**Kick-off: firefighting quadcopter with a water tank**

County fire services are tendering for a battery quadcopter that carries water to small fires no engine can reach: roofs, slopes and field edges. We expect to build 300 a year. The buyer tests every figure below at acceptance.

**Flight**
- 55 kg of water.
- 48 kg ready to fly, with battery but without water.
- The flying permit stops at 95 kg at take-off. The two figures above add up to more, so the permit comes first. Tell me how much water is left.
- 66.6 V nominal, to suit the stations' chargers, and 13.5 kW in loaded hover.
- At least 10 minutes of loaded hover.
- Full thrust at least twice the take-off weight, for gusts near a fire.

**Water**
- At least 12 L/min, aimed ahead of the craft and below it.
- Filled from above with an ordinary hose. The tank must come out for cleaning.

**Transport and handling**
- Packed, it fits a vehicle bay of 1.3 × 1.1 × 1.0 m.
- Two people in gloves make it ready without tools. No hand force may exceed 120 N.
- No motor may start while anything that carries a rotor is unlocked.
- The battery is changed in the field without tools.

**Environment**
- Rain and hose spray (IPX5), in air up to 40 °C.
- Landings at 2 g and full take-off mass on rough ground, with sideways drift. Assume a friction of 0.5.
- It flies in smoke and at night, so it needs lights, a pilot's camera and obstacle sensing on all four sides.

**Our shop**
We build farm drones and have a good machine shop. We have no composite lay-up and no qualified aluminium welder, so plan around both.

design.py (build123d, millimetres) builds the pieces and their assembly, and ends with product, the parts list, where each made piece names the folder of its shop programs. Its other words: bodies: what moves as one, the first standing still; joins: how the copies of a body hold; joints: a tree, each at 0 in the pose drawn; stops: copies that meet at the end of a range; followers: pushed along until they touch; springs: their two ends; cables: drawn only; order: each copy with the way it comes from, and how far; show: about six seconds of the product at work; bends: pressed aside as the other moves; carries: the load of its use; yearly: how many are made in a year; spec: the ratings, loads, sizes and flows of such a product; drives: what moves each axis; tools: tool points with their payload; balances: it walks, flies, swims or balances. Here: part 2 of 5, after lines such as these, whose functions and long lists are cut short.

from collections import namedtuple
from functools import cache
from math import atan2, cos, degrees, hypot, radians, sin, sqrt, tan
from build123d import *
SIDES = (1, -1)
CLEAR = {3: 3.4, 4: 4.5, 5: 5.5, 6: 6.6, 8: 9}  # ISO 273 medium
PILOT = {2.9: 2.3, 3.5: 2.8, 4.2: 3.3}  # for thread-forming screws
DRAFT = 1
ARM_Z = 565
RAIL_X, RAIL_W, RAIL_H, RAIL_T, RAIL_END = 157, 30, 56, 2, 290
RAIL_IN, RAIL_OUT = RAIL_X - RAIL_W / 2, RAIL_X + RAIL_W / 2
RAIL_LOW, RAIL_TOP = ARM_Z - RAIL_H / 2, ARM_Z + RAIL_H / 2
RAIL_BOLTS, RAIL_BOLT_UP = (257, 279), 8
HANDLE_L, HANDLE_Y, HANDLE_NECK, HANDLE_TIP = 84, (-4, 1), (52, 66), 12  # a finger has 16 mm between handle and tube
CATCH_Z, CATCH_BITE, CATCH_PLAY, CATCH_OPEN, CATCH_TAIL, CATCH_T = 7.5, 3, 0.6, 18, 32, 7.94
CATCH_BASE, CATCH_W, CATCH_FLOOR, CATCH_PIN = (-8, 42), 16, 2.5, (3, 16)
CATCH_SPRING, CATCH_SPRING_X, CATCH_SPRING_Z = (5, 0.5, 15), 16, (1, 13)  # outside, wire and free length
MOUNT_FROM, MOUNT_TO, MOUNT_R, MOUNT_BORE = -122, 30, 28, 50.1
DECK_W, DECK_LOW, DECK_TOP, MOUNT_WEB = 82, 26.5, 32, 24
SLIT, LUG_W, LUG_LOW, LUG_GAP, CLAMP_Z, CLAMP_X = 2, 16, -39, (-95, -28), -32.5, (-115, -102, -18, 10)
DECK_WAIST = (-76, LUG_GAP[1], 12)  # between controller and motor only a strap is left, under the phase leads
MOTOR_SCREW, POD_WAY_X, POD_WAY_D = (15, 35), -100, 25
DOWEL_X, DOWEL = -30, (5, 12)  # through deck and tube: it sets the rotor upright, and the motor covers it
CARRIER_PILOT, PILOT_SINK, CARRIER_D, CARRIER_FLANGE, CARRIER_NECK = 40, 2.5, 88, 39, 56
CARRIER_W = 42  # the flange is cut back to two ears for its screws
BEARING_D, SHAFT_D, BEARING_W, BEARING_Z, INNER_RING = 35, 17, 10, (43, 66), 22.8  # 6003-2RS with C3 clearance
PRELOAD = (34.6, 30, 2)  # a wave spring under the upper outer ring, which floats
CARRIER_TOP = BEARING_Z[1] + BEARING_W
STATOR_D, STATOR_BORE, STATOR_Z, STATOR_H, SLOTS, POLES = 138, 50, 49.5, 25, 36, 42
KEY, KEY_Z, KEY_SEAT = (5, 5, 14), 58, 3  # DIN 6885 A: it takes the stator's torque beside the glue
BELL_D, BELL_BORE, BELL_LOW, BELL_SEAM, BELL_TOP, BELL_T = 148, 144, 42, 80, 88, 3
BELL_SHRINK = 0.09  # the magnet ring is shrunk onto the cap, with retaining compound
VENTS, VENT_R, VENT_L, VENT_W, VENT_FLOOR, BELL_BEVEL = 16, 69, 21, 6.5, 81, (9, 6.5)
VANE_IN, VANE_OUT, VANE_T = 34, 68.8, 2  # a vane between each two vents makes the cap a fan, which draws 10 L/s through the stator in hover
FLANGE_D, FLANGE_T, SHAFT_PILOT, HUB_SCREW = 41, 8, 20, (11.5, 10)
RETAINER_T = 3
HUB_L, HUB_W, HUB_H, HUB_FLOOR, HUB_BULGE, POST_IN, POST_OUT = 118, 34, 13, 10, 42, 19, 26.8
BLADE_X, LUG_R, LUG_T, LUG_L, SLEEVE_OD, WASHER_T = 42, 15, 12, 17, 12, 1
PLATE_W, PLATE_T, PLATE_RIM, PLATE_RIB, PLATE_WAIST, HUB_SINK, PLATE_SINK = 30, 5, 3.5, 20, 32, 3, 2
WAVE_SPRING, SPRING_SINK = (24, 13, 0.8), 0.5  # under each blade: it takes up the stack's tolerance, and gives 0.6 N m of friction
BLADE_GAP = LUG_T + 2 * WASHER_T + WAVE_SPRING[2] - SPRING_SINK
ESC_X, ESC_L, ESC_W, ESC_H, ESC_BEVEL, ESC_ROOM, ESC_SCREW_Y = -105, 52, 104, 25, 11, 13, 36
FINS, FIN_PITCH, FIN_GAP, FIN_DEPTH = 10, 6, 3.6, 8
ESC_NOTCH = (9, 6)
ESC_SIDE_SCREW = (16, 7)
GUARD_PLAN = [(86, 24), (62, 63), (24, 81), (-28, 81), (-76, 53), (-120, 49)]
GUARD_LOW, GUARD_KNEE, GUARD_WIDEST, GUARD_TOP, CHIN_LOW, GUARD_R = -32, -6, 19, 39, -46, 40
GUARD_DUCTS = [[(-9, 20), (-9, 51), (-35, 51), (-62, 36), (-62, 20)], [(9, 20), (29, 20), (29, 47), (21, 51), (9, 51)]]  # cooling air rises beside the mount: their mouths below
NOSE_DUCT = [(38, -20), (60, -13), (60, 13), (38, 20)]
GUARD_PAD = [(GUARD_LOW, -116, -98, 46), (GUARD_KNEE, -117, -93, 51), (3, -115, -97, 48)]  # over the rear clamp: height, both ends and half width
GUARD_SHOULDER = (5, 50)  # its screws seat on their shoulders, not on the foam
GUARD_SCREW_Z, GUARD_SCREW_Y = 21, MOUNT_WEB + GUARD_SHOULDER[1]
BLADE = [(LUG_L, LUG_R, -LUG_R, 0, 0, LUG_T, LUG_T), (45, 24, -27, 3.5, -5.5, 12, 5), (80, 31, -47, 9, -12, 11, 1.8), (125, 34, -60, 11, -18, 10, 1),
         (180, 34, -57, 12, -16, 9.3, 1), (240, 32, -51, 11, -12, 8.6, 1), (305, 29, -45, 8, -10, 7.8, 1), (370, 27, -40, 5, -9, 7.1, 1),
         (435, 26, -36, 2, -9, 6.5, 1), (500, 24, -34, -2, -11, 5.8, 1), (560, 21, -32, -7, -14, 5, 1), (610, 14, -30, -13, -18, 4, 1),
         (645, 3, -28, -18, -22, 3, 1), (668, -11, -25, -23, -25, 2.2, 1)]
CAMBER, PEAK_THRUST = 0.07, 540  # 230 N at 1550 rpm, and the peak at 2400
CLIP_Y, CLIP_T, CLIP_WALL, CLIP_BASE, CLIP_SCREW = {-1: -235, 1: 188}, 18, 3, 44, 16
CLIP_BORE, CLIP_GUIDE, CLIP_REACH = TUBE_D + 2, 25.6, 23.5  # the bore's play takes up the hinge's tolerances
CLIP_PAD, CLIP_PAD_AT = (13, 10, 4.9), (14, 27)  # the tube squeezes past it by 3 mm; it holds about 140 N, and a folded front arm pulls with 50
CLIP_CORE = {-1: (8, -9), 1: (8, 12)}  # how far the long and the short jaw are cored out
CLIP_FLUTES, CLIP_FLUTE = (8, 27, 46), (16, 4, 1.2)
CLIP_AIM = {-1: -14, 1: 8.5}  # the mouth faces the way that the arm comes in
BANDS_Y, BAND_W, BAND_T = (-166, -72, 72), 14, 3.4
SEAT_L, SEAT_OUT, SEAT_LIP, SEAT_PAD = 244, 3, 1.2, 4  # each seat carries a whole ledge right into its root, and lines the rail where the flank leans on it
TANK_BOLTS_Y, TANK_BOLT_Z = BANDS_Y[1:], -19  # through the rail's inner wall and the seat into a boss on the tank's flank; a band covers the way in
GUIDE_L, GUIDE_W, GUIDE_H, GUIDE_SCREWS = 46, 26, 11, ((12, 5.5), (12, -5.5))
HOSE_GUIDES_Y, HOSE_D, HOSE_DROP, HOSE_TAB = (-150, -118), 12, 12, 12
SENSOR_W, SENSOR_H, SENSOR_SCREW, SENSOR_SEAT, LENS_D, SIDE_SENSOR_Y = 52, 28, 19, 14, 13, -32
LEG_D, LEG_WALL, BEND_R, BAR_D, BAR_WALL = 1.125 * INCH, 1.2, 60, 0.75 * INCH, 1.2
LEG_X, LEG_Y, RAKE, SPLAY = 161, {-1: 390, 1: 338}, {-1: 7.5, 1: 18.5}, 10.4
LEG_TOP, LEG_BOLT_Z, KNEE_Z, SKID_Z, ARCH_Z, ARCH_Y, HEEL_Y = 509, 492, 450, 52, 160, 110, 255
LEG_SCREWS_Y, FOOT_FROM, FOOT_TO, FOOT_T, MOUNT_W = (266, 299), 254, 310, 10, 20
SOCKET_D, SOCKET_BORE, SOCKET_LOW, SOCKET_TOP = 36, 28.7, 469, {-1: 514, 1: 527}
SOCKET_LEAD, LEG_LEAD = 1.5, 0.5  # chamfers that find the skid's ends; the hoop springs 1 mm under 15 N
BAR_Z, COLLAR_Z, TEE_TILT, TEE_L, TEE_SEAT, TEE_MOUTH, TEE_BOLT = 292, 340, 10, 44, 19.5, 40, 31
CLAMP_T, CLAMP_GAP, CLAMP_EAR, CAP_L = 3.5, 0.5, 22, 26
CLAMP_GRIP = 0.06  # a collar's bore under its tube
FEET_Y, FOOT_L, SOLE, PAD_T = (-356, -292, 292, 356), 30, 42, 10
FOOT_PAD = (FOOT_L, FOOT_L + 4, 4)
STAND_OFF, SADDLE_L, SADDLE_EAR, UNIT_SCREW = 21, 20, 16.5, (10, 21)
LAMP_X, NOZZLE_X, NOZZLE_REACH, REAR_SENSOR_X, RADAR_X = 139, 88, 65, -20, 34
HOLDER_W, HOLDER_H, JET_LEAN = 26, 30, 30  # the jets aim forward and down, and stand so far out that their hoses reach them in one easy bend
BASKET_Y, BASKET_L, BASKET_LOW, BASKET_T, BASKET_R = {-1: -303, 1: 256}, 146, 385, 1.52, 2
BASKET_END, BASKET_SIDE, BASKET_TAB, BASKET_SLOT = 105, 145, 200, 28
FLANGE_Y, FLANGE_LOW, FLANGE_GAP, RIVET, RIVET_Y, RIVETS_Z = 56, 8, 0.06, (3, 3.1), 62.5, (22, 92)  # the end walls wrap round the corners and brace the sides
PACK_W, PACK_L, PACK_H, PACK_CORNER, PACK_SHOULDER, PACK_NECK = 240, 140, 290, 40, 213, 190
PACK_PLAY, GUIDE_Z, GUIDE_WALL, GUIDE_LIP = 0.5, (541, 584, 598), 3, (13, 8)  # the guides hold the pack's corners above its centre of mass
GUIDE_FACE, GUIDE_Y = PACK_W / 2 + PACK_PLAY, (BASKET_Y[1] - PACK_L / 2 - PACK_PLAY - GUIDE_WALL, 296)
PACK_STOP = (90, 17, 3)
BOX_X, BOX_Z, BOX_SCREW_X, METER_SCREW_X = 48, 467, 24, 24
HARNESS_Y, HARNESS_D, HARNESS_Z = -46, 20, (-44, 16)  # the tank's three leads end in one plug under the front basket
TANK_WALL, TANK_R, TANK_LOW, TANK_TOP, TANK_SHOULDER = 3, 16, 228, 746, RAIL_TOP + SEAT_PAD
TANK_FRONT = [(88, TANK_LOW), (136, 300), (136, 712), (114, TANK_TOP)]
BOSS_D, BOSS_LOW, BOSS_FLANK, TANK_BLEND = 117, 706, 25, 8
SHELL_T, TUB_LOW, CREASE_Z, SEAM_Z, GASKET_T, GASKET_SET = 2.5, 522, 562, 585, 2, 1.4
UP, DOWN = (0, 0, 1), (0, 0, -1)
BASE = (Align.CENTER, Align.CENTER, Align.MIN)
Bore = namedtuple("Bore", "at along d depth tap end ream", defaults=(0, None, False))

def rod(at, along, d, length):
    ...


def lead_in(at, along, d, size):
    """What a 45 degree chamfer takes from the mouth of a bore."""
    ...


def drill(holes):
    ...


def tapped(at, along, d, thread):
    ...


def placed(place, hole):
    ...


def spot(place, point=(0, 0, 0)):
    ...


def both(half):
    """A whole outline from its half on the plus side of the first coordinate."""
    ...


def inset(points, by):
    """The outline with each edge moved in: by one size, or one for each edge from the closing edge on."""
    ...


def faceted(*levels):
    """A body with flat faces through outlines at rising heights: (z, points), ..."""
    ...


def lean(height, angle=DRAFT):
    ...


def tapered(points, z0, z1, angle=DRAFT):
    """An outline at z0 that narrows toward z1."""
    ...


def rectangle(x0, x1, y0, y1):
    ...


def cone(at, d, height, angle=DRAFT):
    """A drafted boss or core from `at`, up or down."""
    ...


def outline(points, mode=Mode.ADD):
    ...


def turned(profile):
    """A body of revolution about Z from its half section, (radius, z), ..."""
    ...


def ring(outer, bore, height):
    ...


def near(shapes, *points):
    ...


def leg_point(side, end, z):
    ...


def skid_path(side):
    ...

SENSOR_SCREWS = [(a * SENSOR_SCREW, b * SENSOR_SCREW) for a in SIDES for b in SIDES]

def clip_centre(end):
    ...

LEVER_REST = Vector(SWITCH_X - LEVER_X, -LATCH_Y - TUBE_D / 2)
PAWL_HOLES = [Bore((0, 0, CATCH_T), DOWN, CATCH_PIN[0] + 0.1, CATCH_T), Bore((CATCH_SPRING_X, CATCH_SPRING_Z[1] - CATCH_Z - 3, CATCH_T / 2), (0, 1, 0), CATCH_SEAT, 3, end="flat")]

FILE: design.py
def pawl_plan():
    """About its pin, with Y out from the tube. The hook bears straight over the pin, so no pull opens it; the toe and the tail are its stops."""
    floor, hook, throat = CATCH_FLOOR - CATCH_Z, LEVER_REST.Y - HANDLE_Y[0] + CATCH_PLAY - CATCH_Z, CATCH_BITE + 0.5
    tail, seat = (CATCH_TAIL * sin(radians(CATCH_OPEN)) + floor) / cos(radians(CATCH_OPEN)), PAWL_HOLES[1].at[1]
    with BuildSketch() as plan:
        outline([(-6.5, floor), (-3.5, floor), (2.5, -3.7), (5, 0.5), (CATCH_SPRING_X - 4, seat), (CATCH_SPRING_X + 4, seat), (CATCH_TAIL, tail), (CATCH_TAIL, tail + 4), (CATCH_SPRING_X + 4, seat + 5.5),
                 (9.5, seat + 5.5), (8, hook + 4.6), (3.9, hook + 4.6), (0, hook + 0.7), (0, hook), (throat, hook), (throat, 6), (-2.5, 3.7), (-6.5, -2.5)])
        fillet(near(plan.vertices(), (CATCH_TAIL, tail + 4), (9.5, seat + 5.5), (8, hook + 4.6), (throat, 6), (-2.5, 3.7)), 2)
    return plan.sketch


def make_catch():
    with BuildPart() as part:
        extrude(pawl_plan(), CATCH_T)
        drill(PAWL_HOLES)
    return part.part


def make_catch_spring():
    d, wire, _ = CATCH_SPRING
    return ring(d, d - 2 * wire, CATCH_SPRING_Z[1] - CATCH_SPRING_Z[0])


def clip_mouth(end):
    return Pos(*clip_centre(end)) * Rot(0, 0, CLIP_AIM[end])


def clip_pad_place(end):
    return clip_mouth(end) * Pos(CLIP_PAD_AT[0], end * CLIP_PAD_AT[1])


def clip_back(end):
    """The clip's outline, from the long jaw's tip past the rail to the short jaw's."""
    x, y = clip_centre(end)
    r, half = CLIP_BORE / 2, CLIP_BASE / 2
    long, short = (tuple(spot(clip_mouth(end), (CLIP_REACH, a * (r + tip), 0)))[:2] for a, tip in ((end, 8), (-end, 4.5)))
    return [long, (x - 30 + 2 * (end < 0), y + end * (r + 12)), (x - 44, y - 6 * end), (3, end * half), (3, -end * half), (x - 22, y - end * (r + 14 + 2.5 * end)), short]


def clip_flutes(end, length=0):
    """Two rows of pockets in the sloping edge; `length` draws them out."""
    edge = clip_back(end)[4:]
    under = [(x, y + end * (CLIP_FLUTE[2] + lean(CLIP_T / 2))) for x, y in edge]
    with BuildPart() as flutes:
        with BuildSketch():
            outline([*under, *((x, -end * (CLIP_BASE + length)) for x, _ in (edge[-1], edge[0]))])
        extrude(amount=CLIP_T, both=True)
        with BuildSketch(Plane.XZ):
            with Locations(*((x + CLIP_FLUTE[0] / 2, a * CLIP_T / 5) for x in CLIP_FLUTES for a in SIDES)):
                Rectangle(*CLIP_FLUTE[:2])
        extrude(amount=200, both=True, mode=Mode.INTERSECT)
    return flutes.part


def make_arm_clip(end, drilled=True):
    """X out from the rail and Z along the arm. The jaws' faces lean both ways from the middle, and so take the arm's skew."""
    x, y = clip_centre(end)
    r, half, mouth, back = CLIP_BORE / 2, CLIP_BASE / 2, clip_mouth(end), clip_back(end)
    lip = sqrt(r * r - CLIP_GUIDE ** 2)
    throat = [(lip, end * CLIP_GUIDE), (lip + 24, end * (CLIP_GUIDE + 2)), (lip + 24, -end * (CLIP_GUIDE + 2)), (lip, -end * CLIP_GUIDE)]
    tips = [rectangle(core, 40, 0, 40 * a) for core, a in zip(CLIP_CORE[end], (end, -end))] + [rectangle(0, 40, 0, -end * (r + 2.2))]
    with BuildPart() as part:
        add([tapered(back, 0, a * CLIP_T / 2) for a in SIDES])
        for a in SIDES:
            solid = [cone((x, y, 0), 2 * (r + CLIP_WALL), a * CLIP_T), cone(spot(clip_pad_place(end), (-1.5, 0, 0)), CLIP_PAD[1] + 5, a * CLIP_T),
                     *(mouth * tapered(points, 0, a * CLIP_T) for points in tips)]
            add(tapered(inset(back, [CLIP_WALL] * 4 + [1.3] + [CLIP_WALL] * 2), a * (CLIP_T / 2 + 0.1), a * CLIP_WALL / 2) - solid, mode=Mode.SUBTRACT)
        for a in SIDES:
            add(Solid.make_cone(r, r + lean(CLIP_T, 9), CLIP_T, Plane((x, y), z_dir=(0, 0, a))), mode=Mode.SUBTRACT)
            add(mouth * tapered(throat, 0, a * CLIP_T, -9), mode=Mode.SUBTRACT)
            add(faceted((0, rectangle(0, 4.2, -half, half)), (a * half, rectangle(0.2, 4, 0.4 - half, half - 0.4))))
        with BuildSketch(Plane(clip_pad_place(end))):
            RectangleRounded(*CLIP_PAD)
        extrude(amount=CLIP_T, both=True, taper=-DRAFT, mode=Mode.SUBTRACT)
        add(clip_flutes(end), mode=Mode.SUBTRACT)
        if drilled:
            drill(CLIP_HOLES)
    return part.part


CLIP_HOLES = [Bore((4.2, 0, a * CLIP_SCREW), (-1, 0, 0), 4.5, 4.2) for a in SIDES]


def make_front_clip():
    return make_arm_clip(-1)


def make_rear_clip():
    return make_arm_clip(1)


BAND_HOLE = Bore((RAIL_W / 2 + BAND_T, 0, 0), (-1, 0, 0), 3.8, BAND_T + 1)
SEAT_HOLES = [Bore((-RAIL_W / 2, TANK_BOLT_Z, y), (-1, 0, 0), CLEAR[6], SEAT_LIP) for y in TANK_BOLTS_Y]


def make_rail_band(drilled=True):
    """Round the rail's outer side, up to the seat: X outward, Y up, Z along the rail."""
    x, y, top = RAIL_W / 2, RAIL_H / 2, SEAT_OUT + 0.3
    section = [(2 - x, -y), (2 - x, -y - BAND_T), (x + BAND_T, -y - BAND_T), (x + BAND_T, y + BAND_T), (top, y + BAND_T), (top, y), (x, y), (x, -y)]
    with BuildPart() as part:
        add([tapered(section, 0, a * BAND_W / 2, 0.6) for a in SIDES])
        if drilled:
            drill([BAND_HOLE])
    return part.part


def seat_section():
    """About the rail's middle, X outward and Y up; its shoulder fills the blend under the tank's ledge."""
    x, y = RAIL_W / 2, RAIL_H / 2
    blend = (TANK_FRONT[1][0] + TANK_BLEND - RAIL_X, y + SEAT_PAD - TANK_BLEND)
    with BuildSketch() as section:
        with Locations(blend):
            Circle(TANK_BLEND)
        outline(rectangle(blend[0], SEAT_OUT, y, y + SEAT_PAD))
        outline(rectangle(-x - SEAT_LIP, -x, -y, blend[1]))
        outline(rectangle(-x - SEAT_LIP, x, -y, y + SEAT_PAD), Mode.INTERSECT)
        outline(rectangle(-x, x, -y, y), Mode.SUBTRACT)
    return section.sketch


def make_tank_seat():
    with BuildPart() as part:
        extrude(seat_section(), SEAT_L / 2, both=True)
        drill(SEAT_HOLES)
    return part.part


GUIDE_HOLES = [Bore((x, y, 0), UP, 3.8, 3) for x, y in GUIDE_SCREWS]


def make_tank_guide():
    with BuildPart() as part:
        with BuildSketch():
            RectangleRounded(GUIDE_L, GUIDE_W, 7)
        extrude(amount=GUIDE_H, taper=3)
        fillet(part.edges().group_by(Axis.Z)[-1], 3)
        with BuildSketch():
            RectangleRounded(GUIDE_L - 5, GUIDE_W - 5, 4.5)
        extrude(amount=GUIDE_H - 2.5, taper=3, mode=Mode.SUBTRACT)
        fillet(part.edges().filter_by_position(Axis.Z, GUIDE_H - 2.6, GUIDE_H - 2.4), 0.8)
        for x, y in GUIDE_SCREWS:
            add(cone((x, y, GUIDE_H - 1), 12, 1 - GUIDE_H))
        add([cone((x, y, GUIDE_H), 7.6, 3 - GUIDE_H) for x, y in GUIDE_SCREWS], mode=Mode.SUBTRACT)
        drill(GUIDE_HOLES)
    return part.part


def make_hose_guide():
    """Hangs under the rail: Y up, Z along the hose."""
    with BuildPart() as part:
        with BuildSketch():
            with Locations((0, -HOSE_DROP)):
                Circle(HOSE_DROP - 0.5)
                Rectangle(2 * HOSE_DROP - 1, HOSE_DROP, align=(Align.CENTER, Align.MIN))
                Circle(HOSE_D / 2 + 1, mode=Mode.SUBTRACT)
        extrude(amount=6, both=True)
        Box(2 * HOSE_DROP - 1, 3, HOSE_TAB + 6, align=(Align.CENTER, Align.MAX, Align.MIN))
        drill([Bore((0, 0, HOSE_TAB), (0, -1, 0), 3.8, 3)])
    return part.part


def basket_cutouts(end):
    """Openings of floor, side walls and end walls, in each wall's own plane: (across, up, width, height)."""
    floor = [(x, y, BASKET_SLOT, 48) for x in (-100, -55, 55, 100) for y in (-32, 32)]
    side = [(y, 70, BASKET_SLOT, 104) for y in (-42, 0, 42)]
    ends = [(x, 44, BASKET_SLOT + 6, 54) for x in (-108, -54, 0, 54, 108)]
    wall = [(-BOX_X + a * BOX_SCREW_X, BOX_Z + 12 - BASKET_LOW, CLEAR[4], CLEAR[4]) for a in SIDES if end < 0]
    floor += [(a * METER_SCREW_X, 0, CLEAR[4], CLEAR[4]) for a in SIDES if end < 0]
    floor += [(0, HARNESS_Y, HARNESS_D + 0.4, 0)] * (end < 0)
    side += [(a * RIVET_Y, z, RIVET[0] + 0.2, 0) for a in SIDES for z in RIVETS_Z]
    side += [(y - abs(BASKET_Y[end]), ARM_Z + RAIL_BOLT_UP - BASKET_LOW, 6, 6) for y in RAIL_BOLTS]
    return floor, side, ends, ends + wall


def basket_side(end):
    """Outline of a side wall above its bend, with the tab that reaches up inside the rail."""
    y, low = BASKET_L / 2 - BASKET_R - BASKET_T - 1, BASKET_R + BASKET_T
    y0, y1 = RAIL_BOLTS[0] - 16 - abs(BASKET_Y[end]), RAIL_BOLTS[1] + 10 - abs(BASKET_Y[end])
    return [(-y, low), (y, low), (y, BASKET_SIDE), (y1, BASKET_SIDE), (y1, BASKET_TAB), (y0, BASKET_TAB), (y0, BASKET_SIDE), (-y, BASKET_SIDE)]


def basket_end():
    """Outline of an end wall, between the bends of its floor and its flanges."""
    low = BASKET_R + BASKET_T
    return both([(RAIL_IN - low - 1, low), (RAIL_IN - low - 1, FLANGE_LOW), (RAIL_IN + FLANGE_GAP - BASKET_R, FLANGE_LOW), (RAIL_IN + FLANGE_GAP - BASKET_R, BASKET_END)])


def openings(cutouts):
    for u, v, width, height in cutouts:
        with Locations((u, v)):
            if height > width:
                SlotOverall(height, width, rotation=90, mode=Mode.SUBTRACT)
            else:
                Circle(width / 2, mode=Mode.SUBTRACT)


def make_basket(end):
    """Drawn about the middle of its floor's underside, with the nearer end frame toward +y."""
    bend = BASKET_R + BASKET_T
    x, y = RAIL_IN - bend, BASKET_L / 2 - bend
    floor, side, inner, outer = basket_cutouts(end)
    with BuildPart() as part:
        with BuildSketch():
            Rectangle(2 * x, 2 * y)
            openings(floor)
        extrude(amount=BASKET_T)
        for plane, reach, length in ((Plane.XZ, x, y - 1), (Plane.YZ, y, x - 1)):
            with BuildSketch(plane):
                with Locations((reach, bend)):
                    Circle(bend)
                    Circle(BASKET_R, mode=Mode.SUBTRACT)
                    Rectangle(bend, bend, align=(Align.MIN, Align.MAX), mode=Mode.INTERSECT)
                mirror(about=Plane.YZ)
            extrude(amount=length, both=True)
        with BuildSketch(Plane.YZ.offset(RAIL_IN - BASKET_T), Plane.YZ.offset(-RAIL_IN)):
            outline(basket_side(end))
            openings(side)
        extrude(amount=BASKET_T)
        for at, cutouts in ((BASKET_L / 2 - BASKET_T, inner), (-BASKET_L / 2, outer)):
            with BuildSketch(Plane.XZ.offset(at)):
                outline(basket_end())
                openings(cutouts)
            extrude(amount=BASKET_T)
        with BuildSketch(Plane.XY.offset(FLANGE_LOW)):
            with Locations((RAIL_IN + FLANGE_GAP - BASKET_R, y)):
                Circle(bend)
                Circle(BASKET_R, mode=Mode.SUBTRACT)
                Rectangle(bend, bend, align=(Align.MIN, Align.MIN), mode=Mode.INTERSECT)
            outline(rectangle(RAIL_IN + FLANGE_GAP, RAIL_IN + FLANGE_GAP + BASKET_T, FLANGE_Y, y))
            mirror(about=Plane.YZ)
            mirror(about=Plane.XZ)
        extrude(amount=BASKET_END - FLANGE_LOW)
        drill(Bore((-RAIL_OUT, a * RIVET_Y, z), (1, 0, 0), RIVET[0] + 0.2, 2 * RAIL_OUT) for a in SIDES for z in RIVETS_Z)
    return part.part


def make_front_basket():
    return make_basket(-1)


def make_rear_basket():
    return make_basket(1)


NUT_FACE, NUT_ROOM = RAIL_IN - BASKET_T, ((9.8, 4.7), (7.4, 6.2))  # the bosses cup the rail's nuts and seat on their shoulders
GUIDE_SEAT = NUT_FACE - NUT_ROOM[1][1]


def make_left_pack_guide():
    """Leads the pack past the rail, holds it fore and aft between two lips, and covers the leads that run beside it."""
    (front, rear), (low, knee, top), rail = GUIDE_Y, GUIDE_Z, RAIL_IN - 2
    section = [(GUIDE_FACE, low), (rail, low), (rail, top), (rail - 5, top), (GUIDE_FACE, knee)]
    (fore, aft), corner = GUIDE_LIP, BASKET_Y[1] + PACK_L / 2 - PACK_CORNER
    bolts = [Vector(GUIDE_FACE, y, ARM_Z + RAIL_BOLT_UP) for y in RAIL_BOLTS]
    with BuildPart() as part:
        with BuildSketch(Plane.XZ.offset(-rear)):
            outline(section)
        body = extrude(amount=rear - front)
        with BuildSketch(Plane.XZ.offset(-rear)):
            outline(inset(section, [GUIDE_WALL, GUIDE_WALL, 0, GUIDE_WALL, GUIDE_WALL]))
        extrude(amount=rear - front - GUIDE_WALL, mode=Mode.SUBTRACT)
        with BuildSketch(Plane.XY.offset(low)):
            outline(rectangle(GUIDE_FACE - fore, GUIDE_FACE, front, front + GUIDE_WALL))
            outline([(GUIDE_FACE, corner), (GUIDE_FACE - aft, corner + aft), (GUIDE_FACE - aft + 2, corner + aft + 2), (GUIDE_FACE, corner + 4)])
        extrude(amount=knee - low)
        add([rod(at, (1, 0, 0), 19, GUIDE_SEAT - GUIDE_FACE) & body for at in bolts])
        add([rod((GUIDE_SEAT, at.Y, at.Z), (1, 0, 0), 14, NUT_FACE - GUIDE_SEAT - 0.2) for at in bolts])
        drill(Bore(at, (1, 0, 0), d, GUIDE_SEAT - GUIDE_FACE - left) for at in bolts for d, left in ((14, GUIDE_WALL), (CLEAR[5], 0)))
        drill(Bore((NUT_FACE, at.Y, at.Z), (-1, 0, 0), *room) for at in bolts for room in NUT_ROOM)
    return part.part


def make_right_pack_guide():
    with BuildPart() as part:
        add(mirror(make_left_pack_guide(), Plane.YZ, mode=Mode.PRIVATE))
    return part.part


# ---------------------------------------------------------------- motor pod

MOTOR_SCREWS = [(a * MOTOR_SCREW[0], b * MOTOR_SCREW[1]) for a in SIDES for b in SIDES]
HUB_SCREWS = [(a * HUB_SCREW[0], b * HUB_SCREW[1]) for a in SIDES for b in SIDES]
MOUNT_TOP_HOLES = [*(Bore((x, y, DECK_TOP), DOWN, CLEAR[5], DECK_TOP - DECK_LOW) for x, y in MOTOR_SCREWS),
                   *(Bore((ESC_X, a * ESC_SCREW_Y, DECK_TOP), DOWN, 4, DECK_TOP - DECK_LOW, tap=DECK_TOP - DECK_LOW) for a in SIDES),
                   Bore((POD_WAY_X, 0, DECK_TOP), DOWN, POD_WAY_D, 11), Bore((DOWEL_X, 0, DECK_TOP), DOWN, DOWEL[0] + 0.03, 8, ream=True)]
MOUNT_SIDE_HOLES = [*(Bore((x, LUG_W / 2, CLAMP_Z), (0, -1, 0), CLEAR[5], (LUG_W - SLIT) / 2) for x in CLAMP_X),
                    *(Bore((x, -LUG_W / 2, CLAMP_Z), (0, 1, 0), 5, (LUG_W - SLIT) / 2, tap=(LUG_W - SLIT) / 2) for x in CLAMP_X),
                    *(Bore((0, a * MOUNT_WEB, GUARD_SCREW_Z), (0, -a, 0), 4, 15, tap=15) for a in SIDES)]


def mount_section(slit=True):
    with BuildSketch() as section:
        Circle(MOUNT_R)
        outline(rectangle(-MOUNT_WEB, MOUNT_WEB, 0, DECK_TOP))
        outline(rectangle(-DECK_W / 2, DECK_W / 2, DECK_LOW, DECK_TOP))
        outline(rectangle(-LUG_W / 2, LUG_W / 2, LUG_LOW, 0))
        Circle(MOUNT_BORE / 2, mode=Mode.SUBTRACT)
        fillet([v for v in section.vertices() if hypot(v.X, v.Y) > MOUNT_BORE / 2 + 1], 1)
        if slit:
            outline(rectangle(-SLIT / 2, SLIT / 2, LUG_LOW, 0), Mode.SUBTRACT)
    return section.sketch


def make_motor_mount():
    with BuildPart() as part:
        with BuildSketch(Plane.YZ.offset(MOUNT_FROM)):
            add(mount_section())
        extrude(amount=MOUNT_TO - MOUNT_FROM)
        with BuildSketch():
            outline(rectangle(*LUG_GAP, -DECK_W, DECK_W))
        extrude(amount=LUG_LOW, mode=Mode.SUBTRACT)
        with BuildSketch(Plane.XY.offset(DECK_TOP)):
            start, stop, half = DECK_WAIST
            with Locations(*(((start + stop) / 2, a * (half + DECK_W / 2)) for a in SIDES)):
                RectangleRounded(stop - start, DECK_W, 7)
        extrude(amount=-DECK_TOP, mode=Mode.SUBTRACT)
        add(lead_in((MOUNT_FROM, 0, 0), (1, 0, 0), MOUNT_BORE, 0.8), mode=Mode.SUBTRACT)
        drill([Bore((0, 0, DECK_TOP), DOWN, CARRIER_PILOT, PILOT_SINK), *MOUNT_TOP_HOLES, *MOUNT_SIDE_HOLES])
    return part.part


CARRIER_OUT = [(CARRIER_PILOT / 2 - 0.5, DECK_TOP - 2), ((CARRIER_PILOT - 0.06) / 2, DECK_TOP - 1.5), ((CARRIER_PILOT - 0.06) / 2, DECK_TOP), (CARRIER_D / 2, DECK_TOP),
               (CARRIER_D / 2, CARRIER_FLANGE), (CARRIER_NECK / 2, CARRIER_FLANGE), (CARRIER_NECK / 2, STATOR_Z),
               ((STATOR_BORE - 0.06) / 2, STATOR_Z), ((STATOR_BORE - 0.06) / 2, CARRIER_TOP - 0.5), (STATOR_BORE / 2 - 0.5, CARRIER_TOP)]

SEAT_R, FLOAT_R = (BEARING_D - 0.01) / 2, (BEARING_D + 0.02) / 2  # K6 below, G6 above
CARRIER_IN = [(BEARING_D / 2 + 0.5, CARRIER_TOP), (FLOAT_R, CARRIER_TOP - 0.5), (FLOAT_R, BEARING_Z[1] - PRELOAD[2]), (15.2, BEARING_Z[1] - PRELOAD[2]), (15.2, BEARING_Z[0] + BEARING_W),
              (SEAT_R, BEARING_Z[0] + BEARING_W), (SEAT_R, BEARING_Z[0]), (BEARING_D / 2 + 0.5, BEARING_Z[0] - 1), (BEARING_D / 2 + 0.5, DECK_TOP - 2)]
CARRIER_HOLES = [Bore((x, y, DECK_TOP), UP, 5, CARRIER_FLANGE - DECK_TOP, tap=CARRIER_FLANGE - DECK_TOP) for x, y in MOTOR_SCREWS]
KEY_PLACE = Plane((STATOR_BORE / 2 - KEY_SEAT, 0, KEY_Z), x_dir=UP, z_dir=(1, 0, 0)).location


def make_stator_carrier():
    with BuildPart() as part:
        add(turned(CARRIER_OUT + CARRIER_IN))
        with BuildSketch() as ears:
            Rectangle(CARRIER_W, 2 * CARRIER_D)
            Circle(CARRIER_NECK / 2 + 0.5)
            fillet([v for v in ears.vertices() if 1 < abs(v.Y) < CARRIER_D / 2], 7)
        extrude(amount=CARRIER_TOP, mode=Mode.INTERSECT)
        with BuildSketch(Plane(KEY_PLACE)):
            SlotOverall(KEY[2], KEY[0])
        extrude(amount=KEY[1], mode=Mode.SUBTRACT)
        drill(CARRIER_HOLES)
    return part.part


CEILING = BELL_TOP - BELL_T
SHAFT_END, JOURNAL = BEARING_Z[0] + 0.3, SHAFT_D + 0.005  # k5
SHAFT = [(0, SHAFT_END), (SHAFT_D / 2 - 0.5, SHAFT_END), (JOURNAL / 2, SHAFT_END + 0.5), (JOURNAL / 2, CARRIER_TOP), (11, CARRIER_TOP), (11, CEILING - FLANGE_T),
         (FLANGE_D / 2, CEILING - FLANGE_T), (FLANGE_D / 2, CEILING), ((SHAFT_PILOT - 0.04) / 2, CEILING), ((SHAFT_PILOT - 0.04) / 2, BELL_TOP + 2.5),
         (SHAFT_PILOT / 2 - 0.5, BELL_TOP + 3), (0, BELL_TOP + 3)]
SHAFT_END_HOLE = tapped((0, 0, SHAFT_END), UP, 6, 15)
SHAFT_HOLES = [Bore((x, y, CEILING), DOWN, 5, FLANGE_T, tap=FLANGE_T) for x, y in HUB_SCREWS]


def make_rotor_shaft():
    with BuildPart() as part:
        add(turned(SHAFT))
        drill([SHAFT_END_HOLE, *SHAFT_HOLES])
    return part.part


SPACER = (22, SHAFT_D + 0.5, BEARING_Z[1] - BEARING_Z[0] - BEARING_W)
RETAINER = (22, CLEAR[6], RETAINER_T)
BLADE_SLEEVE = (SLEEVE_OD - 0.04, CLEAR[6], HUB_SINK + BLADE_GAP + PLATE_SINK)


def bush_profile(outer, bore, height):
    return [(bore / 2, 0), (outer / 2 - 0.3, 0), (outer / 2, 0.3), (outer / 2, height - 0.3), (outer / 2 - 0.3, height), (bore / 2, height)]


def make_bearing_spacer():
    return turned(bush_profile(*SPACER))


def make_shaft_retainer():
    return turned(bush_profile(*RETAINER))


def make_blade_sleeve():
    return turned(bush_profile(*BLADE_SLEEVE))


def make_blade_washer():
    return ring(2 * LUG_R - 2, SLEEVE_OD + 0.3, WASHER_T)


SPIGOT_R, SKIRT_R = (BELL_BORE + BELL_SHRINK) / 2, BELL_BORE / 2 - 2.5
BELL_OUT = [(BELL_BORE / 2 - 0.5, BELL_SEAM - 4), (SPIGOT_R, BELL_SEAM - 3.5), (SPIGOT_R, BELL_SEAM), (BELL_D / 2, BELL_SEAM),
            (BELL_D / 2, BELL_TOP - BELL_BEVEL[1]), (BELL_D / 2 - BELL_BEVEL[0], BELL_TOP)]
BELL_IN = [(SHAFT_PILOT / 2, BELL_TOP), (SHAFT_PILOT / 2, CEILING), (VANE_IN, CEILING), (VANE_IN, BELL_SEAM), (SKIRT_R, BELL_SEAM), (SKIRT_R, BELL_SEAM - 4)]
BELL_HOLES = [Bore((x, y, BELL_TOP), DOWN, CLEAR[5], BELL_T) for x, y in HUB_SCREWS]


def fan_channel():
    """The room between two vanes, along X."""
    edge = [(x, lean(x, 180 / VENTS) - VANE_T / 2) for x in (VANE_IN - 8, VANE_OUT)]
    with BuildSketch() as plan:
        outline([*edge, *((x, -y) for x, y in reversed(edge))])
        fillet(plan.vertices().group_by(Axis.X)[-1], 5)
    return plan.sketch


def make_bell_cap():
    channel = fan_channel()
    with BuildPart() as part:
        add(turned(BELL_OUT + BELL_IN))
        with BuildSketch(Plane.XY.offset(BELL_SEAM)):
            with PolarLocations(0, VENTS):
                add(channel)
        extrude(amount=CEILING - BELL_SEAM, mode=Mode.SUBTRACT)
        with BuildSketch(Plane.XY.offset(VENT_FLOOR)):
            with PolarLocations(VENT_R, VENTS):
                SlotOverall(VENT_L, VENT_W, rotation=90)
        extrude(amount=BELL_TOP, mode=Mode.SUBTRACT)
        drill(BELL_HOLES)
    return part.part


HUB_POST = HUB_H + BLADE_GAP - 0.8
HUB_HOLES = [*(Bore((x, y, HUB_FLOOR), DOWN, CLEAR[5], HUB_FLOOR) for x, y in HUB_SCREWS), *(Bore((a * BLADE_X, 0, HUB_H - HUB_SINK), DOWN, 6, HUB_H - HUB_SINK, tap=HUB_H - HUB_SINK) for a in SIDES)]


def make_hub():
    seats = [(a * BLADE_X, 0) for a in SIDES]
    with BuildPart() as part:
        with BuildSketch() as plan:
            SlotOverall(HUB_L, HUB_W)
            Circle(HUB_BULGE / 2)
            fillet([v for v in plan.vertices() if abs(v.X) < POST_IN], 8)
        extrude(amount=HUB_H)
        Box(2 * POST_OUT, HUB_W, HUB_POST, align=BASE)
        with Locations((0, 0, HUB_FLOOR)):
            Box(2 * POST_IN, HUB_BULGE, HUB_POST, align=BASE, mode=Mode.SUBTRACT)
        drill([Bore((0, 0, 0), UP, SHAFT_PILOT, HUB_FLOOR), *HUB_HOLES])
        drill(Bore((x, y, HUB_H), DOWN, d, depth) for x, y in seats for d, depth in ((SLEEVE_OD, HUB_SINK), (WAVE_SPRING[0] + 0.5, SPRING_SINK)))
        add([lead_in((0, 0, 0), UP, SHAFT_PILOT, 0.5), *(lead_in((x, y, HUB_H - SPRING_SINK), DOWN, SLEEVE_OD, 0.3) for x, y in seats)], mode=Mode.SUBTRACT)
    return part.part


PLATE_HOLES = [Bore((a * BLADE_X, 0, PLATE_SINK), UP, CLEAR[6], PLATE_T - PLATE_SINK) for a in SIDES]


def make_hub_plate():
    with BuildPart() as part:
        with BuildSketch():
            SlotOverall(2 * BLADE_X + PLATE_W, PLATE_W)
            with Locations((0, PLATE_RIB / 2 + 8), (0, -PLATE_RIB / 2 - 8)):
                RectangleRounded(PLATE_WAIST, 14, 6.5, mode=Mode.SUBTRACT)
        extrude(amount=PLATE_RIM)
        with BuildSketch():
            SlotOverall(2 * BLADE_X + PLATE_RIB, PLATE_RIB)
        extrude(amount=PLATE_T)
        chamfer(part.edges().group_by(Axis.Z)[-1], 0.5)
        drill([*(Bore((a * BLADE_X, 0, 0), UP, SLEEVE_OD, PLATE_SINK) for a in SIDES), *PLATE_HOLES])
        add([lead_in((a * BLADE_X, 0, 0), UP, SLEEVE_OD, 0.3) for a in SIDES], mode=Mode.SUBTRACT)
    return part.part


def blade_points(row, face):
    """The back (1) or the face (-1) of one section, from the leading edge."""
    x, lead, trail, high, low, thick, edge = row
    points = []
    for k in range(9):
        t = (k / 8) ** 1.5
        swell = 3.3 * (sqrt(t + 0.02) - sqrt(0.02)) * (1 - t) * (thick - edge)
        camber = 4 * CAMBER * (1 - edge / thick) * (lead - trail) * t * (1 - t)
        points.append(Vector(x, lead + (trail - lead) * t, high + (low - high) * t + camber + face * (edge + swell) / 2))
    return points


def blade_section(row):
    back, face = blade_points(row, 1), blade_points(row, -1)
    return Wire([Edge.make_spline(back, parameters=list(range(9))), Edge.make_line(back[-1], face[-1]),
                 Edge.make_spline(face[::-1], parameters=list(range(9))), Edge.make_line(face[0], back[0])])


@cache
def make_ccw_blade():
    with BuildPart() as part:
        with BuildSketch():
            Circle(LUG_R)
            outline(rectangle(0, LUG_L, -LUG_R, LUG_R))
        extrude(amount=LUG_T / 2, both=True)
        add(Solid.make_loft([blade_section(row) for row in BLADE]))
        drill([Bore((0, 0, LUG_T / 2), DOWN, SLEEVE_OD, LUG_T)])
    return part.part


def make_cw_blade():
    with BuildPart() as part:
        add(mirror(make_ccw_blade(), Plane.XZ, mode=Mode.PRIVATE))
    return part.part


ESC_SEAT = ESC_H - FIN_DEPTH
ESC_HOLES = [*(Bore((0, a * ESC_SCREW_Y, ESC_H), DOWN, 8, FIN_DEPTH, end="flat") for a in SIDES), *(Bore((0, a * ESC_SCREW_Y, ESC_SEAT), DOWN, CLEAR[4], ESC_SEAT - ESC_ROOM) for a in SIDES)]
ESC_SIDE_HOLES = [Bore((ESC_SIDE_SCREW[0], a * ESC_W / 2, ESC_SIDE_SCREW[1]), (0, -a, 0), CLEAR[3], 3.2) for a in SIDES]


def make_controller_cover():
    with BuildPart() as part:
        with BuildSketch():
            RectangleRounded(ESC_L, ESC_W, 4)
        extrude(amount=ESC_H)
        with BuildSketch(Plane.YZ):
            outline(both([(ESC_W / 2, 0), (ESC_W / 2, ESC_H - ESC_BEVEL), (ESC_W / 2 - ESC_BEVEL, ESC_H)]))
        extrude(amount=ESC_L, both=True, mode=Mode.INTERSECT)
        with BuildSketch():
            RectangleRounded(ESC_L - 4, ESC_W - 6, 5)
        extrude(amount=ESC_ROOM, mode=Mode.SUBTRACT)
        with BuildSketch(Plane.XY.offset(ESC_H)):
            with Locations((8, 0)):
                with GridLocations(0, FIN_PITCH, 1, FINS):
                    SlotOverall(ESC_L + 8, FIN_GAP)
        extrude(amount=-FIN_DEPTH, mode=Mode.SUBTRACT)
        with Locations((ESC_L / 2, 0, 0)):
            Box(10, 24, ESC_NOTCH[0], align=BASE, mode=Mode.SUBTRACT)  # way for the phase leads
        with Locations((-ESC_L / 2, 0, 0)):
            Box(10, 8, ESC_NOTCH[1], align=BASE, mode=Mode.SUBTRACT)  # way for the lamp's lead
        drill(ESC_HOLES + ESC_SIDE_HOLES)
    return part.part


GUARD_HOLES = [*(Bore((0, a * GUARD_PLAN[2][1], GUARD_SCREW_Z), (0, -a, 0), 9, GUARD_PLAN[2][1] - GUARD_SCREW_Y - 0.7, end="point") for a in SIDES),
               *(Bore((0, a * GUARD_SCREW_Y, GUARD_SCREW_Z), (0, -a, 0), GUARD_SHOULDER[0], GUARD_SCREW_Y - DECK_W / 2) for a in SIDES)]
GUARD_OUTLINE = [*GUARD_PLAN, *((x, -y) for x, y in reversed(GUARD_PLAN))]


def softened(radius, *levels):
    """As `faceted`, with the upright corners rounded, but for those at the controller."""
    wires = [Wire.make_polygon([(x, y, z) for x, y in points]) for z, points in levels]
    return Solid.make_loft([wire.fillet_2d(radius, [v for v in wire.vertices() if v.X > ESC_X + 10]) for wire in wires], ruled=True)


def guard_body():
    def drawn_in(nose, cheek, flank, waist, tail):
        return inset(GUARD_OUTLINE, [nose, cheek, cheek, flank, waist, tail, 1 + tail / 9, tail, waist, flank, cheek, cheek])
    with BuildPart() as part:
        add(softened(GUARD_R, (GUARD_LOW, drawn_in(16, 20, 22, 14, 7)), (GUARD_KNEE, drawn_in(4, 3, 3, 3, 2)), (GUARD_WIDEST, GUARD_OUTLINE), (GUARD_TOP, drawn_in(11, 11, 9, 5, 1))))
        chin = [(31, -40), (81, -22), (81, 22), (31, 40)]
        add(softened(8, (CHIN_LOW, inset(chin, [3, 6, 8, 6])), (GUARD_KNEE, chin)))
    return part.part


def guard_ducts():
    """They widen upward, most toward the flanks."""
    mouths = [([(x, a * y) for x, y in plan], flare) for plan, flare in zip(GUARD_DUCTS, ([-1.5, -1.5, -11, -7, -1.5], [-1.5, -1.5, -3, -9, -11])) for a in SIDES]
    ducts = [softened(3, (GUARD_LOW - 1, plan), (GUARD_TOP + 1, inset(plan, flare))) for plan, flare in mouths]
    return [*ducts, softened(3, (CHIN_LOW - 1, NOSE_DUCT), (GUARD_TOP + 1, inset(NOSE_DUCT, [-1.5, -10, -2, -10])))]


def guard_rooms():
    """What motor, controller, mount and cooling air take out of the guard from above."""
    room = MOUNT_R + 0.4
    return [*guard_ducts(), cone((0, 0, DECK_TOP), BELL_D - 22, 12, -20), tapered(rectangle(-150, ESC_X + ESC_L / 2 + 1, -70, 70), DECK_TOP - 0.5, GUARD_TOP + 1, -10),
            tapered(rectangle(-150, MOUNT_TO + 0.5, -DECK_W / 2 - 0.4, DECK_W / 2 + 0.4), DECK_LOW, GUARD_TOP + 1, -2),
            tapered(rectangle(-22, 22, -DECK_W / 2, DECK_W / 2), GUARD_SCREW_Z - 3, DECK_LOW + 1, -2),
            tapered(rectangle(-150, MOUNT_TO + 0.2, -room, room), 0, DECK_LOW + 1, -DRAFT), rod((-150, 0, 0), (1, 0, 0), 2 * room, 150 + MOUNT_TO + 0.2)]


def make_motor_guard(drilled=True):
    with BuildPart() as part:
        add(guard_body())
        add(faceted(*((z, rectangle(x0, x1, -half, half)) for z, x0, x1, half in GUARD_PAD)))
        for room in guard_rooms():
            add(room, mode=Mode.SUBTRACT)
        for x0, x1 in ((-150, LUG_GAP[0] + 1), (LUG_GAP[1] - 1, MOUNT_TO + 0.2)):
            add(tapered(rectangle(x0, x1, -15, 15), -20, CHIN_LOW - 1, -DRAFT), mode=Mode.SUBTRACT)
        for face in guard_body().faces():
            middle, normal = face.center(), face.normal_at()
            flank = middle.X > 0 and GUARD_LOW < middle.Z < GUARD_WIDEST and face.area > 450 and abs(middle.Y) > 40
            nose = middle.X > 80 and abs(middle.Y) < 1 and GUARD_KNEE < middle.Z < GUARD_WIDEST
            chin = middle.Z < GUARD_LOW and abs(normal.Y) > 0.8 and face.area > 200
            brow = middle.X > 0 and GUARD_WIDEST < middle.Z < GUARD_TOP - 1 and face.area > 450 and abs(middle.Y) > 30
            if flank or nose or chin or brow:
                with Locations(Plane(middle, x_dir=normal.cross(Vector(UP)), z_dir=normal)):
                    with GridLocations(14, 11, 2, 2 if flank else 1):
                        Cylinder(2, 2, mode=Mode.SUBTRACT)
        if drilled:
            drill(GUARD_HOLES)
    return part.part


# ---------------------------------------------------------------- landing gear

def leg_mount_holes(end):
    """In the mount's own coordinates: x = 0 in the middle of its width, y from the middle of the craft, z from the floor."""
    below = [*(Bore((0, y, SOCKET_LOW), UP, 11, RAIL_LOW - FOOT_T - SOCKET_LOW, end="flat") for y in LEG_SCREWS_Y), *(Bore((0, y, RAIL_LOW - FOOT_T), UP, CLEAR[6], FOOT_T) for y in LEG_SCREWS_Y)]
    along = [Bore((0, LEG_Y[end] + SOCKET_D / 2, LEG_BOLT_Z), (0, -1, 0), CLEAR[5], 6), tapped((0, LEG_Y[end] - SOCKET_BORE / 2 + 0.5, LEG_BOLT_Z), (0, -1, 0), 5, 10)]
    across = [Bore((MOUNT_W / 2, LEG_Y[end] - 46, SOCKET_LOW + 25), (-1, 0, 0), 22, MOUNT_W)] * (end < 0)
    return below, along, across


def leg_mount_slope(end):
    return (FOOT_FROM, RAIL_LOW - FOOT_T - 2), (LEG_Y[end] - 19 - 21 * (end < 0), SOCKET_LOW)


def make_leg_mount(end):
    y = LEG_Y[end]
    with BuildPart() as part:
        with BuildSketch(Plane.XY.offset(SOCKET_LOW)) as plan:
            with Locations((0, y)):
                Circle(SOCKET_D / 2)
            outline(rectangle(-MOUNT_W / 2, MOUNT_W / 2, FOOT_FROM, y))
            fillet([v for v in plan.vertices() if FOOT_FROM < v.Y < y - 1], 10)
        extrude(amount=RAIL_LOW - SOCKET_LOW)
        with BuildSketch(Plane.YZ):
            outline(rectangle(FOOT_TO, y + SOCKET_D, SOCKET_TOP[end], RAIL_LOW))
            outline([(FOOT_FROM, SOCKET_LOW), *leg_mount_slope(end)])
        extrude(amount=SOCKET_D, both=True, mode=Mode.SUBTRACT)
        drill([Bore((0, y, SOCKET_LOW), UP, SOCKET_BORE, LEG_TOP - SOCKET_LOW)])
        add(lead_in((0, y, SOCKET_LOW), UP, SOCKET_BORE, SOCKET_LEAD), mode=Mode.SUBTRACT)
        for holes in leg_mount_holes(end):
            drill(holes)
    return part.part


def make_front_leg_mount():
    return make_leg_mount(-1)


def make_rear_leg_mount():
    return make_leg_mount(1)


def skid_holes(side):
    return [Bore((side * LEG_X, end * (LEG_Y[end] + LEG_D / 2), LEG_BOLT_Z), (0, -end, 0), CLEAR[5], LEG_D) for end in SIDES]


def make_skid(side):
    points = skid_path(side)
    with BuildPart() as part:
        with BuildLine() as path:
            FilletPolyline(*points, radius=BEND_R)
        with BuildSketch(Plane(points[0], z_dir=DOWN)):
            Circle(LEG_D / 2)
            Circle(LEG_D / 2 - LEG_WALL, mode=Mode.SUBTRACT)
        sweep(path=path.wire())
        chamfer([edge for edge in part.edges().group_by(Axis.Z)[-1] if edge.length > 3 * LEG_D], LEG_LEAD)
        drill(skid_holes(side))
    return part.part


def make_left_skid():
    return make_skid(1)


def make_right_skid():
    return make_skid(-1)


BAR_HALF = leg_point(1, 1, BAR_Z).X - TEE_SEAT - 0.3
BAR_HOLES = [Bore((a * (BAR_HALF + TEE_SEAT + 0.3 - TEE_BOLT), 0, BAR_D / 2), DOWN, CLEAR[4], BAR_D) for a in SIDES]


def make_crossbar(holes=BAR_HOLES):
    with BuildPart() as part:
        with BuildSketch(Plane.YZ):
            Circle(BAR_D / 2)
            Circle(BAR_D / 2 - BAR_WALL, mode=Mode.SUBTRACT)
        extrude(amount=BAR_HALF, both=True)
        drill(holes)
    return part.part


EAR_TOP = CLAMP_GAP + CLAMP_T + 0.5


def half_clamp(d, length, ears):
    """Half a collar for a tube along X, above the split at z = 0; its ears reach from ears[0] to ears[1]."""
    with BuildPart() as part:
        with BuildSketch(Plane.YZ) as section:
            Circle(d / 2 + CLAMP_T)
            outline(rectangle(*ears, 0, EAR_TOP))
            fillet(near(section.vertices(), (d / 2, EAR_TOP), (-d / 2, EAR_TOP)), 0.9)
            Circle((d - CLAMP_GRIP) / 2, mode=Mode.SUBTRACT)
            outline(rectangle(-99, 99, -99, CLAMP_GAP), Mode.SUBTRACT)
        extrude(amount=length, both=True)
    return part.part


def clamp_outline(length, ears):
    x, (y0, y1) = length / 2, ears
    return [(x, y0 + 7), (x - 6, y0), (6 - x, y0), (-x, y0 + 7), (-x, y1 - 7), (6 - x, y1), (x - 6, y1), (x, y1 - 7)]


def ear_holes(ear, d):
    return [Bore((0, a * ear, EAR_TOP), DOWN, d, EAR_TOP) for a in SIDES]


def make_cap(d, length, ear, hole):
    ears = (-ear - 6, ear + 6)
    with BuildPart() as part:
        add(half_clamp(d, length, ears))
        add(tapered(clamp_outline(length, ears), 0, d), mode=Mode.INTERSECT)
        drill(ear_holes(ear, hole))
    return part.part


def make_leg_cap():
    return make_cap(LEG_D, CAP_L, CLAMP_EAR, CLEAR[4])


def make_bar_cap():
    return make_cap(BAR_D, SADDLE_L, SADDLE_EAR, 3.8)


TEE_SPLIT = Rot(0, TEE_TILT, 0)
TEE_GRIP = BAR_D / 2 + 4 - lean(TEE_BOLT - 8 - 4)
TEE_HOLES = [*(placed(TEE_SPLIT, hole) for hole in ear_holes(CLAMP_EAR, CLEAR[4])), Bore((0, BAR_D, TEE_BOLT), (0, -1, 0), CLEAR[4], 2 * BAR_D)]


def make_tee(drilled=True):
    """Z along the crossbar; the leg leans TEE_TILT from X."""
    ears = (-CLAMP_EAR - 6, CLAMP_EAR + 6)
    with BuildPart() as part:
        add(TEE_SPLIT * half_clamp(LEG_D, TEE_L, ears))
        add(tapered(clamp_outline(TEE_L, ears), -6, LEG_D), mode=Mode.INTERSECT)
        add(cone((0, 0, 8), BAR_D + 8, TEE_MOUTH - 8) - TEE_SPLIT * rod((-TEE_L, 0, 0), (1, 0, 0), LEG_D, 2 * TEE_L))
        add(cone((0, 0, 8), BAR_D + 0.05, TEE_MOUTH, -0.6) - TEE_SPLIT * rod((-TEE_L, 0, 0), (1, 0, 0), LEG_D + 6, 2 * TEE_L), mode=Mode.SUBTRACT)
        if drilled:
            drill(TEE_HOLES)
    return part.part


def make_foot_half():
    ears = (-SOLE, CLAMP_EAR + 6)
    with BuildPart() as part:
        add(half_clamp(LEG_D, FOOT_L, ears))
        add(tapered([(FOOT_L / 2, -SOLE), (-FOOT_L / 2, -SOLE), *clamp_outline(FOOT_L, ears)[4:]], 0, LEG_D), mode=Mode.INTERSECT)
        add(tapered(rectangle(-FOOT_L / 2, FOOT_L / 2, -SOLE, 4 - SOLE), CLAMP_GAP, 14, 0.6))
        drill(ear_holes(CLAMP_EAR, CLEAR[4]))
    return part.part


def make_pad(sizes):
    with BuildPart() as part:
        with BuildSketch():
            RectangleRounded(*sizes)
        extrude(amount=PAD_T)
    return part.part


def make_foot_pad():
    return make_pad(FOOT_PAD)


def make_clip_pad():
    return make_pad(CLIP_PAD)


def make_pack_stop():
    return make_pad(PACK_STOP)


UNIT_SCREWS = [(a * UNIT_SCREW[0], a * UNIT_SCREW[1]) for a in SIDES]


def make_bar_mount():
    """Its face is z = 0, and the crossbar runs along X behind it."""
    top = STAND_OFF - CLAMP_GAP
    with BuildPart() as part:
        with BuildSketch():
            RectangleRounded(SENSOR_W, SENSOR_W, 7)
        extrude(amount=CLAMP_T, taper=DRAFT)
        add([tapered(rectangle(x - 1.5, x + 1.5, -SADDLE_EAR, SADDLE_EAR), 1, top) for x in (1.5 - SADDLE_L / 2, SADDLE_L / 2 - 1.5)])
        add([tapered(rectangle(2 - SADDLE_L / 2, SADDLE_L / 2 - 2, y - 1.2, y + 1.2), 1, top) for y in (1.2 - SADDLE_EAR, SADDLE_EAR - 1.2)])
        add([cone((0, a * SADDLE_EAR, 1), 8, top - 1) for a in SIDES])
        add([cone((x, y, 1), 7, 7) for x, y in SENSOR_SCREWS])
        add(rod((-SENSOR_W, 0, STAND_OFF), (1, 0, 0), BAR_D, 2 * SENSOR_W), mode=Mode.SUBTRACT)
        add([cone((0, a * SADDLE_EAR, top), PILOT[3.5], 2.5 - top, 0.55) for a in SIDES], mode=Mode.SUBTRACT)
        drill(Bore((x, y, 0), UP, PILOT[2.9], 8) for x, y in SENSOR_SCREWS)
        drill(Bore((x, y, 0), UP, CLEAR[4], CLAMP_T) for x, y in UNIT_SCREWS)
    return part.part


HOLDER_SCREW = BAR_D / 2 + 6


def make_nozzle_holder():
    """The crossbar runs along X, and the nozzle stands at -y."""
    with BuildPart() as part:
        with BuildSketch() as plan:
            outline(rectangle(-HOLDER_W / 2, HOLDER_W / 2, -NOZZLE_REACH, HOLDER_SCREW + 6))
            fillet(plan.vertices().group_by(Axis.Y)[-1], 3)
            with Locations((0, -NOZZLE_REACH)):
                Circle(HOLDER_W / 2)
        extrude(amount=HOLDER_H / 2, both=True)
        with Locations((0, HOLDER_SCREW, 0)):
            Box(HOLDER_W, 2 * HOLDER_SCREW, 1.5, mode=Mode.SUBTRACT)
        drill([Bore((-HOLDER_W / 2, 0, 0), (1, 0, 0), BAR_D + 0.1, HOLDER_W), Bore((0, -NOZZLE_REACH, HOLDER_H / 2), DOWN, 12.4, HOLDER_H),
               Bore((0, HOLDER_SCREW, -HOLDER_H / 2), UP, 3.9, HOLDER_H / 2), Bore((0, HOLDER_SCREW, 0), UP, PILOT[3.5], 12)])
    return part.part


def sensor_openings():
    """For the lens, the lead and the screws."""
    return [rod((0, 0, SENSOR_H), DOWN, LENS_D + 0.2, SHELL_T), tapered(rectangle(-3, 3, -SENSOR_W / 2 - 2, 5 - SENSOR_W / 2), 0, 5.5, 3),
            *(cone((x, y, 0), 3.5, SENSOR_SEAT, 0.6) for x, y in SENSOR_SCREWS)]


def make_sensor_housing():
    with BuildPart() as part:
        with BuildSketch():
            RectangleRounded(SENSOR_W, SENSOR_W, 7)
        extrude(amount=SENSOR_H, taper=DRAFT)
        fillet(part.edges().group_by(Axis.Z)[-1], 1.5)
        with BuildSketch():
            RectangleRounded(SENSOR_W - 2 * SHELL_T, SENSOR_W - 2 * SHELL_T, 7 - SHELL_T)
        extrude(amount=SENSOR_H - SHELL_T, taper=DRAFT, mode=Mode.SUBTRACT)
        fillet(part.edges().filter_by_position(Axis.Z, SENSOR_H - SHELL_T - 0.1, SENSOR_H - SHELL_T + 0.1), 1)
        add([cone((x, y, SENSOR_H - 1), 10.5, 1 - SENSOR_H, 0.6) for x, y in SENSOR_SCREWS])
        add([cone((x, y, SENSOR_SEAT), 5.9, SENSOR_H, -0.6) for x, y in SENSOR_SCREWS], mode=Mode.SUBTRACT)
        add(sensor_openings(), mode=Mode.SUBTRACT)
    return part.part


# ---------------------------------------------------------------- tank

def lump(wall, plan, front, side=None):
    """What lies within three views, with every edge rounded; `wall` gives the room inside it."""
    with BuildPart() as core:
        with BuildSketch():
            outline(inset(both(plan), TANK_R))
        extrude(amount=TANK_TOP)
        for plane, view in ((Plane.XZ, both(front)), (Plane.YZ, side)):
            if view:
                with BuildSketch(plane):
                    outline(inset(view, TANK_R))
                extrude(amount=300, both=True, mode=Mode.INTERSECT)
        offset(amount=TANK_R - wall, kind=Kind.ARC)
    return core.part
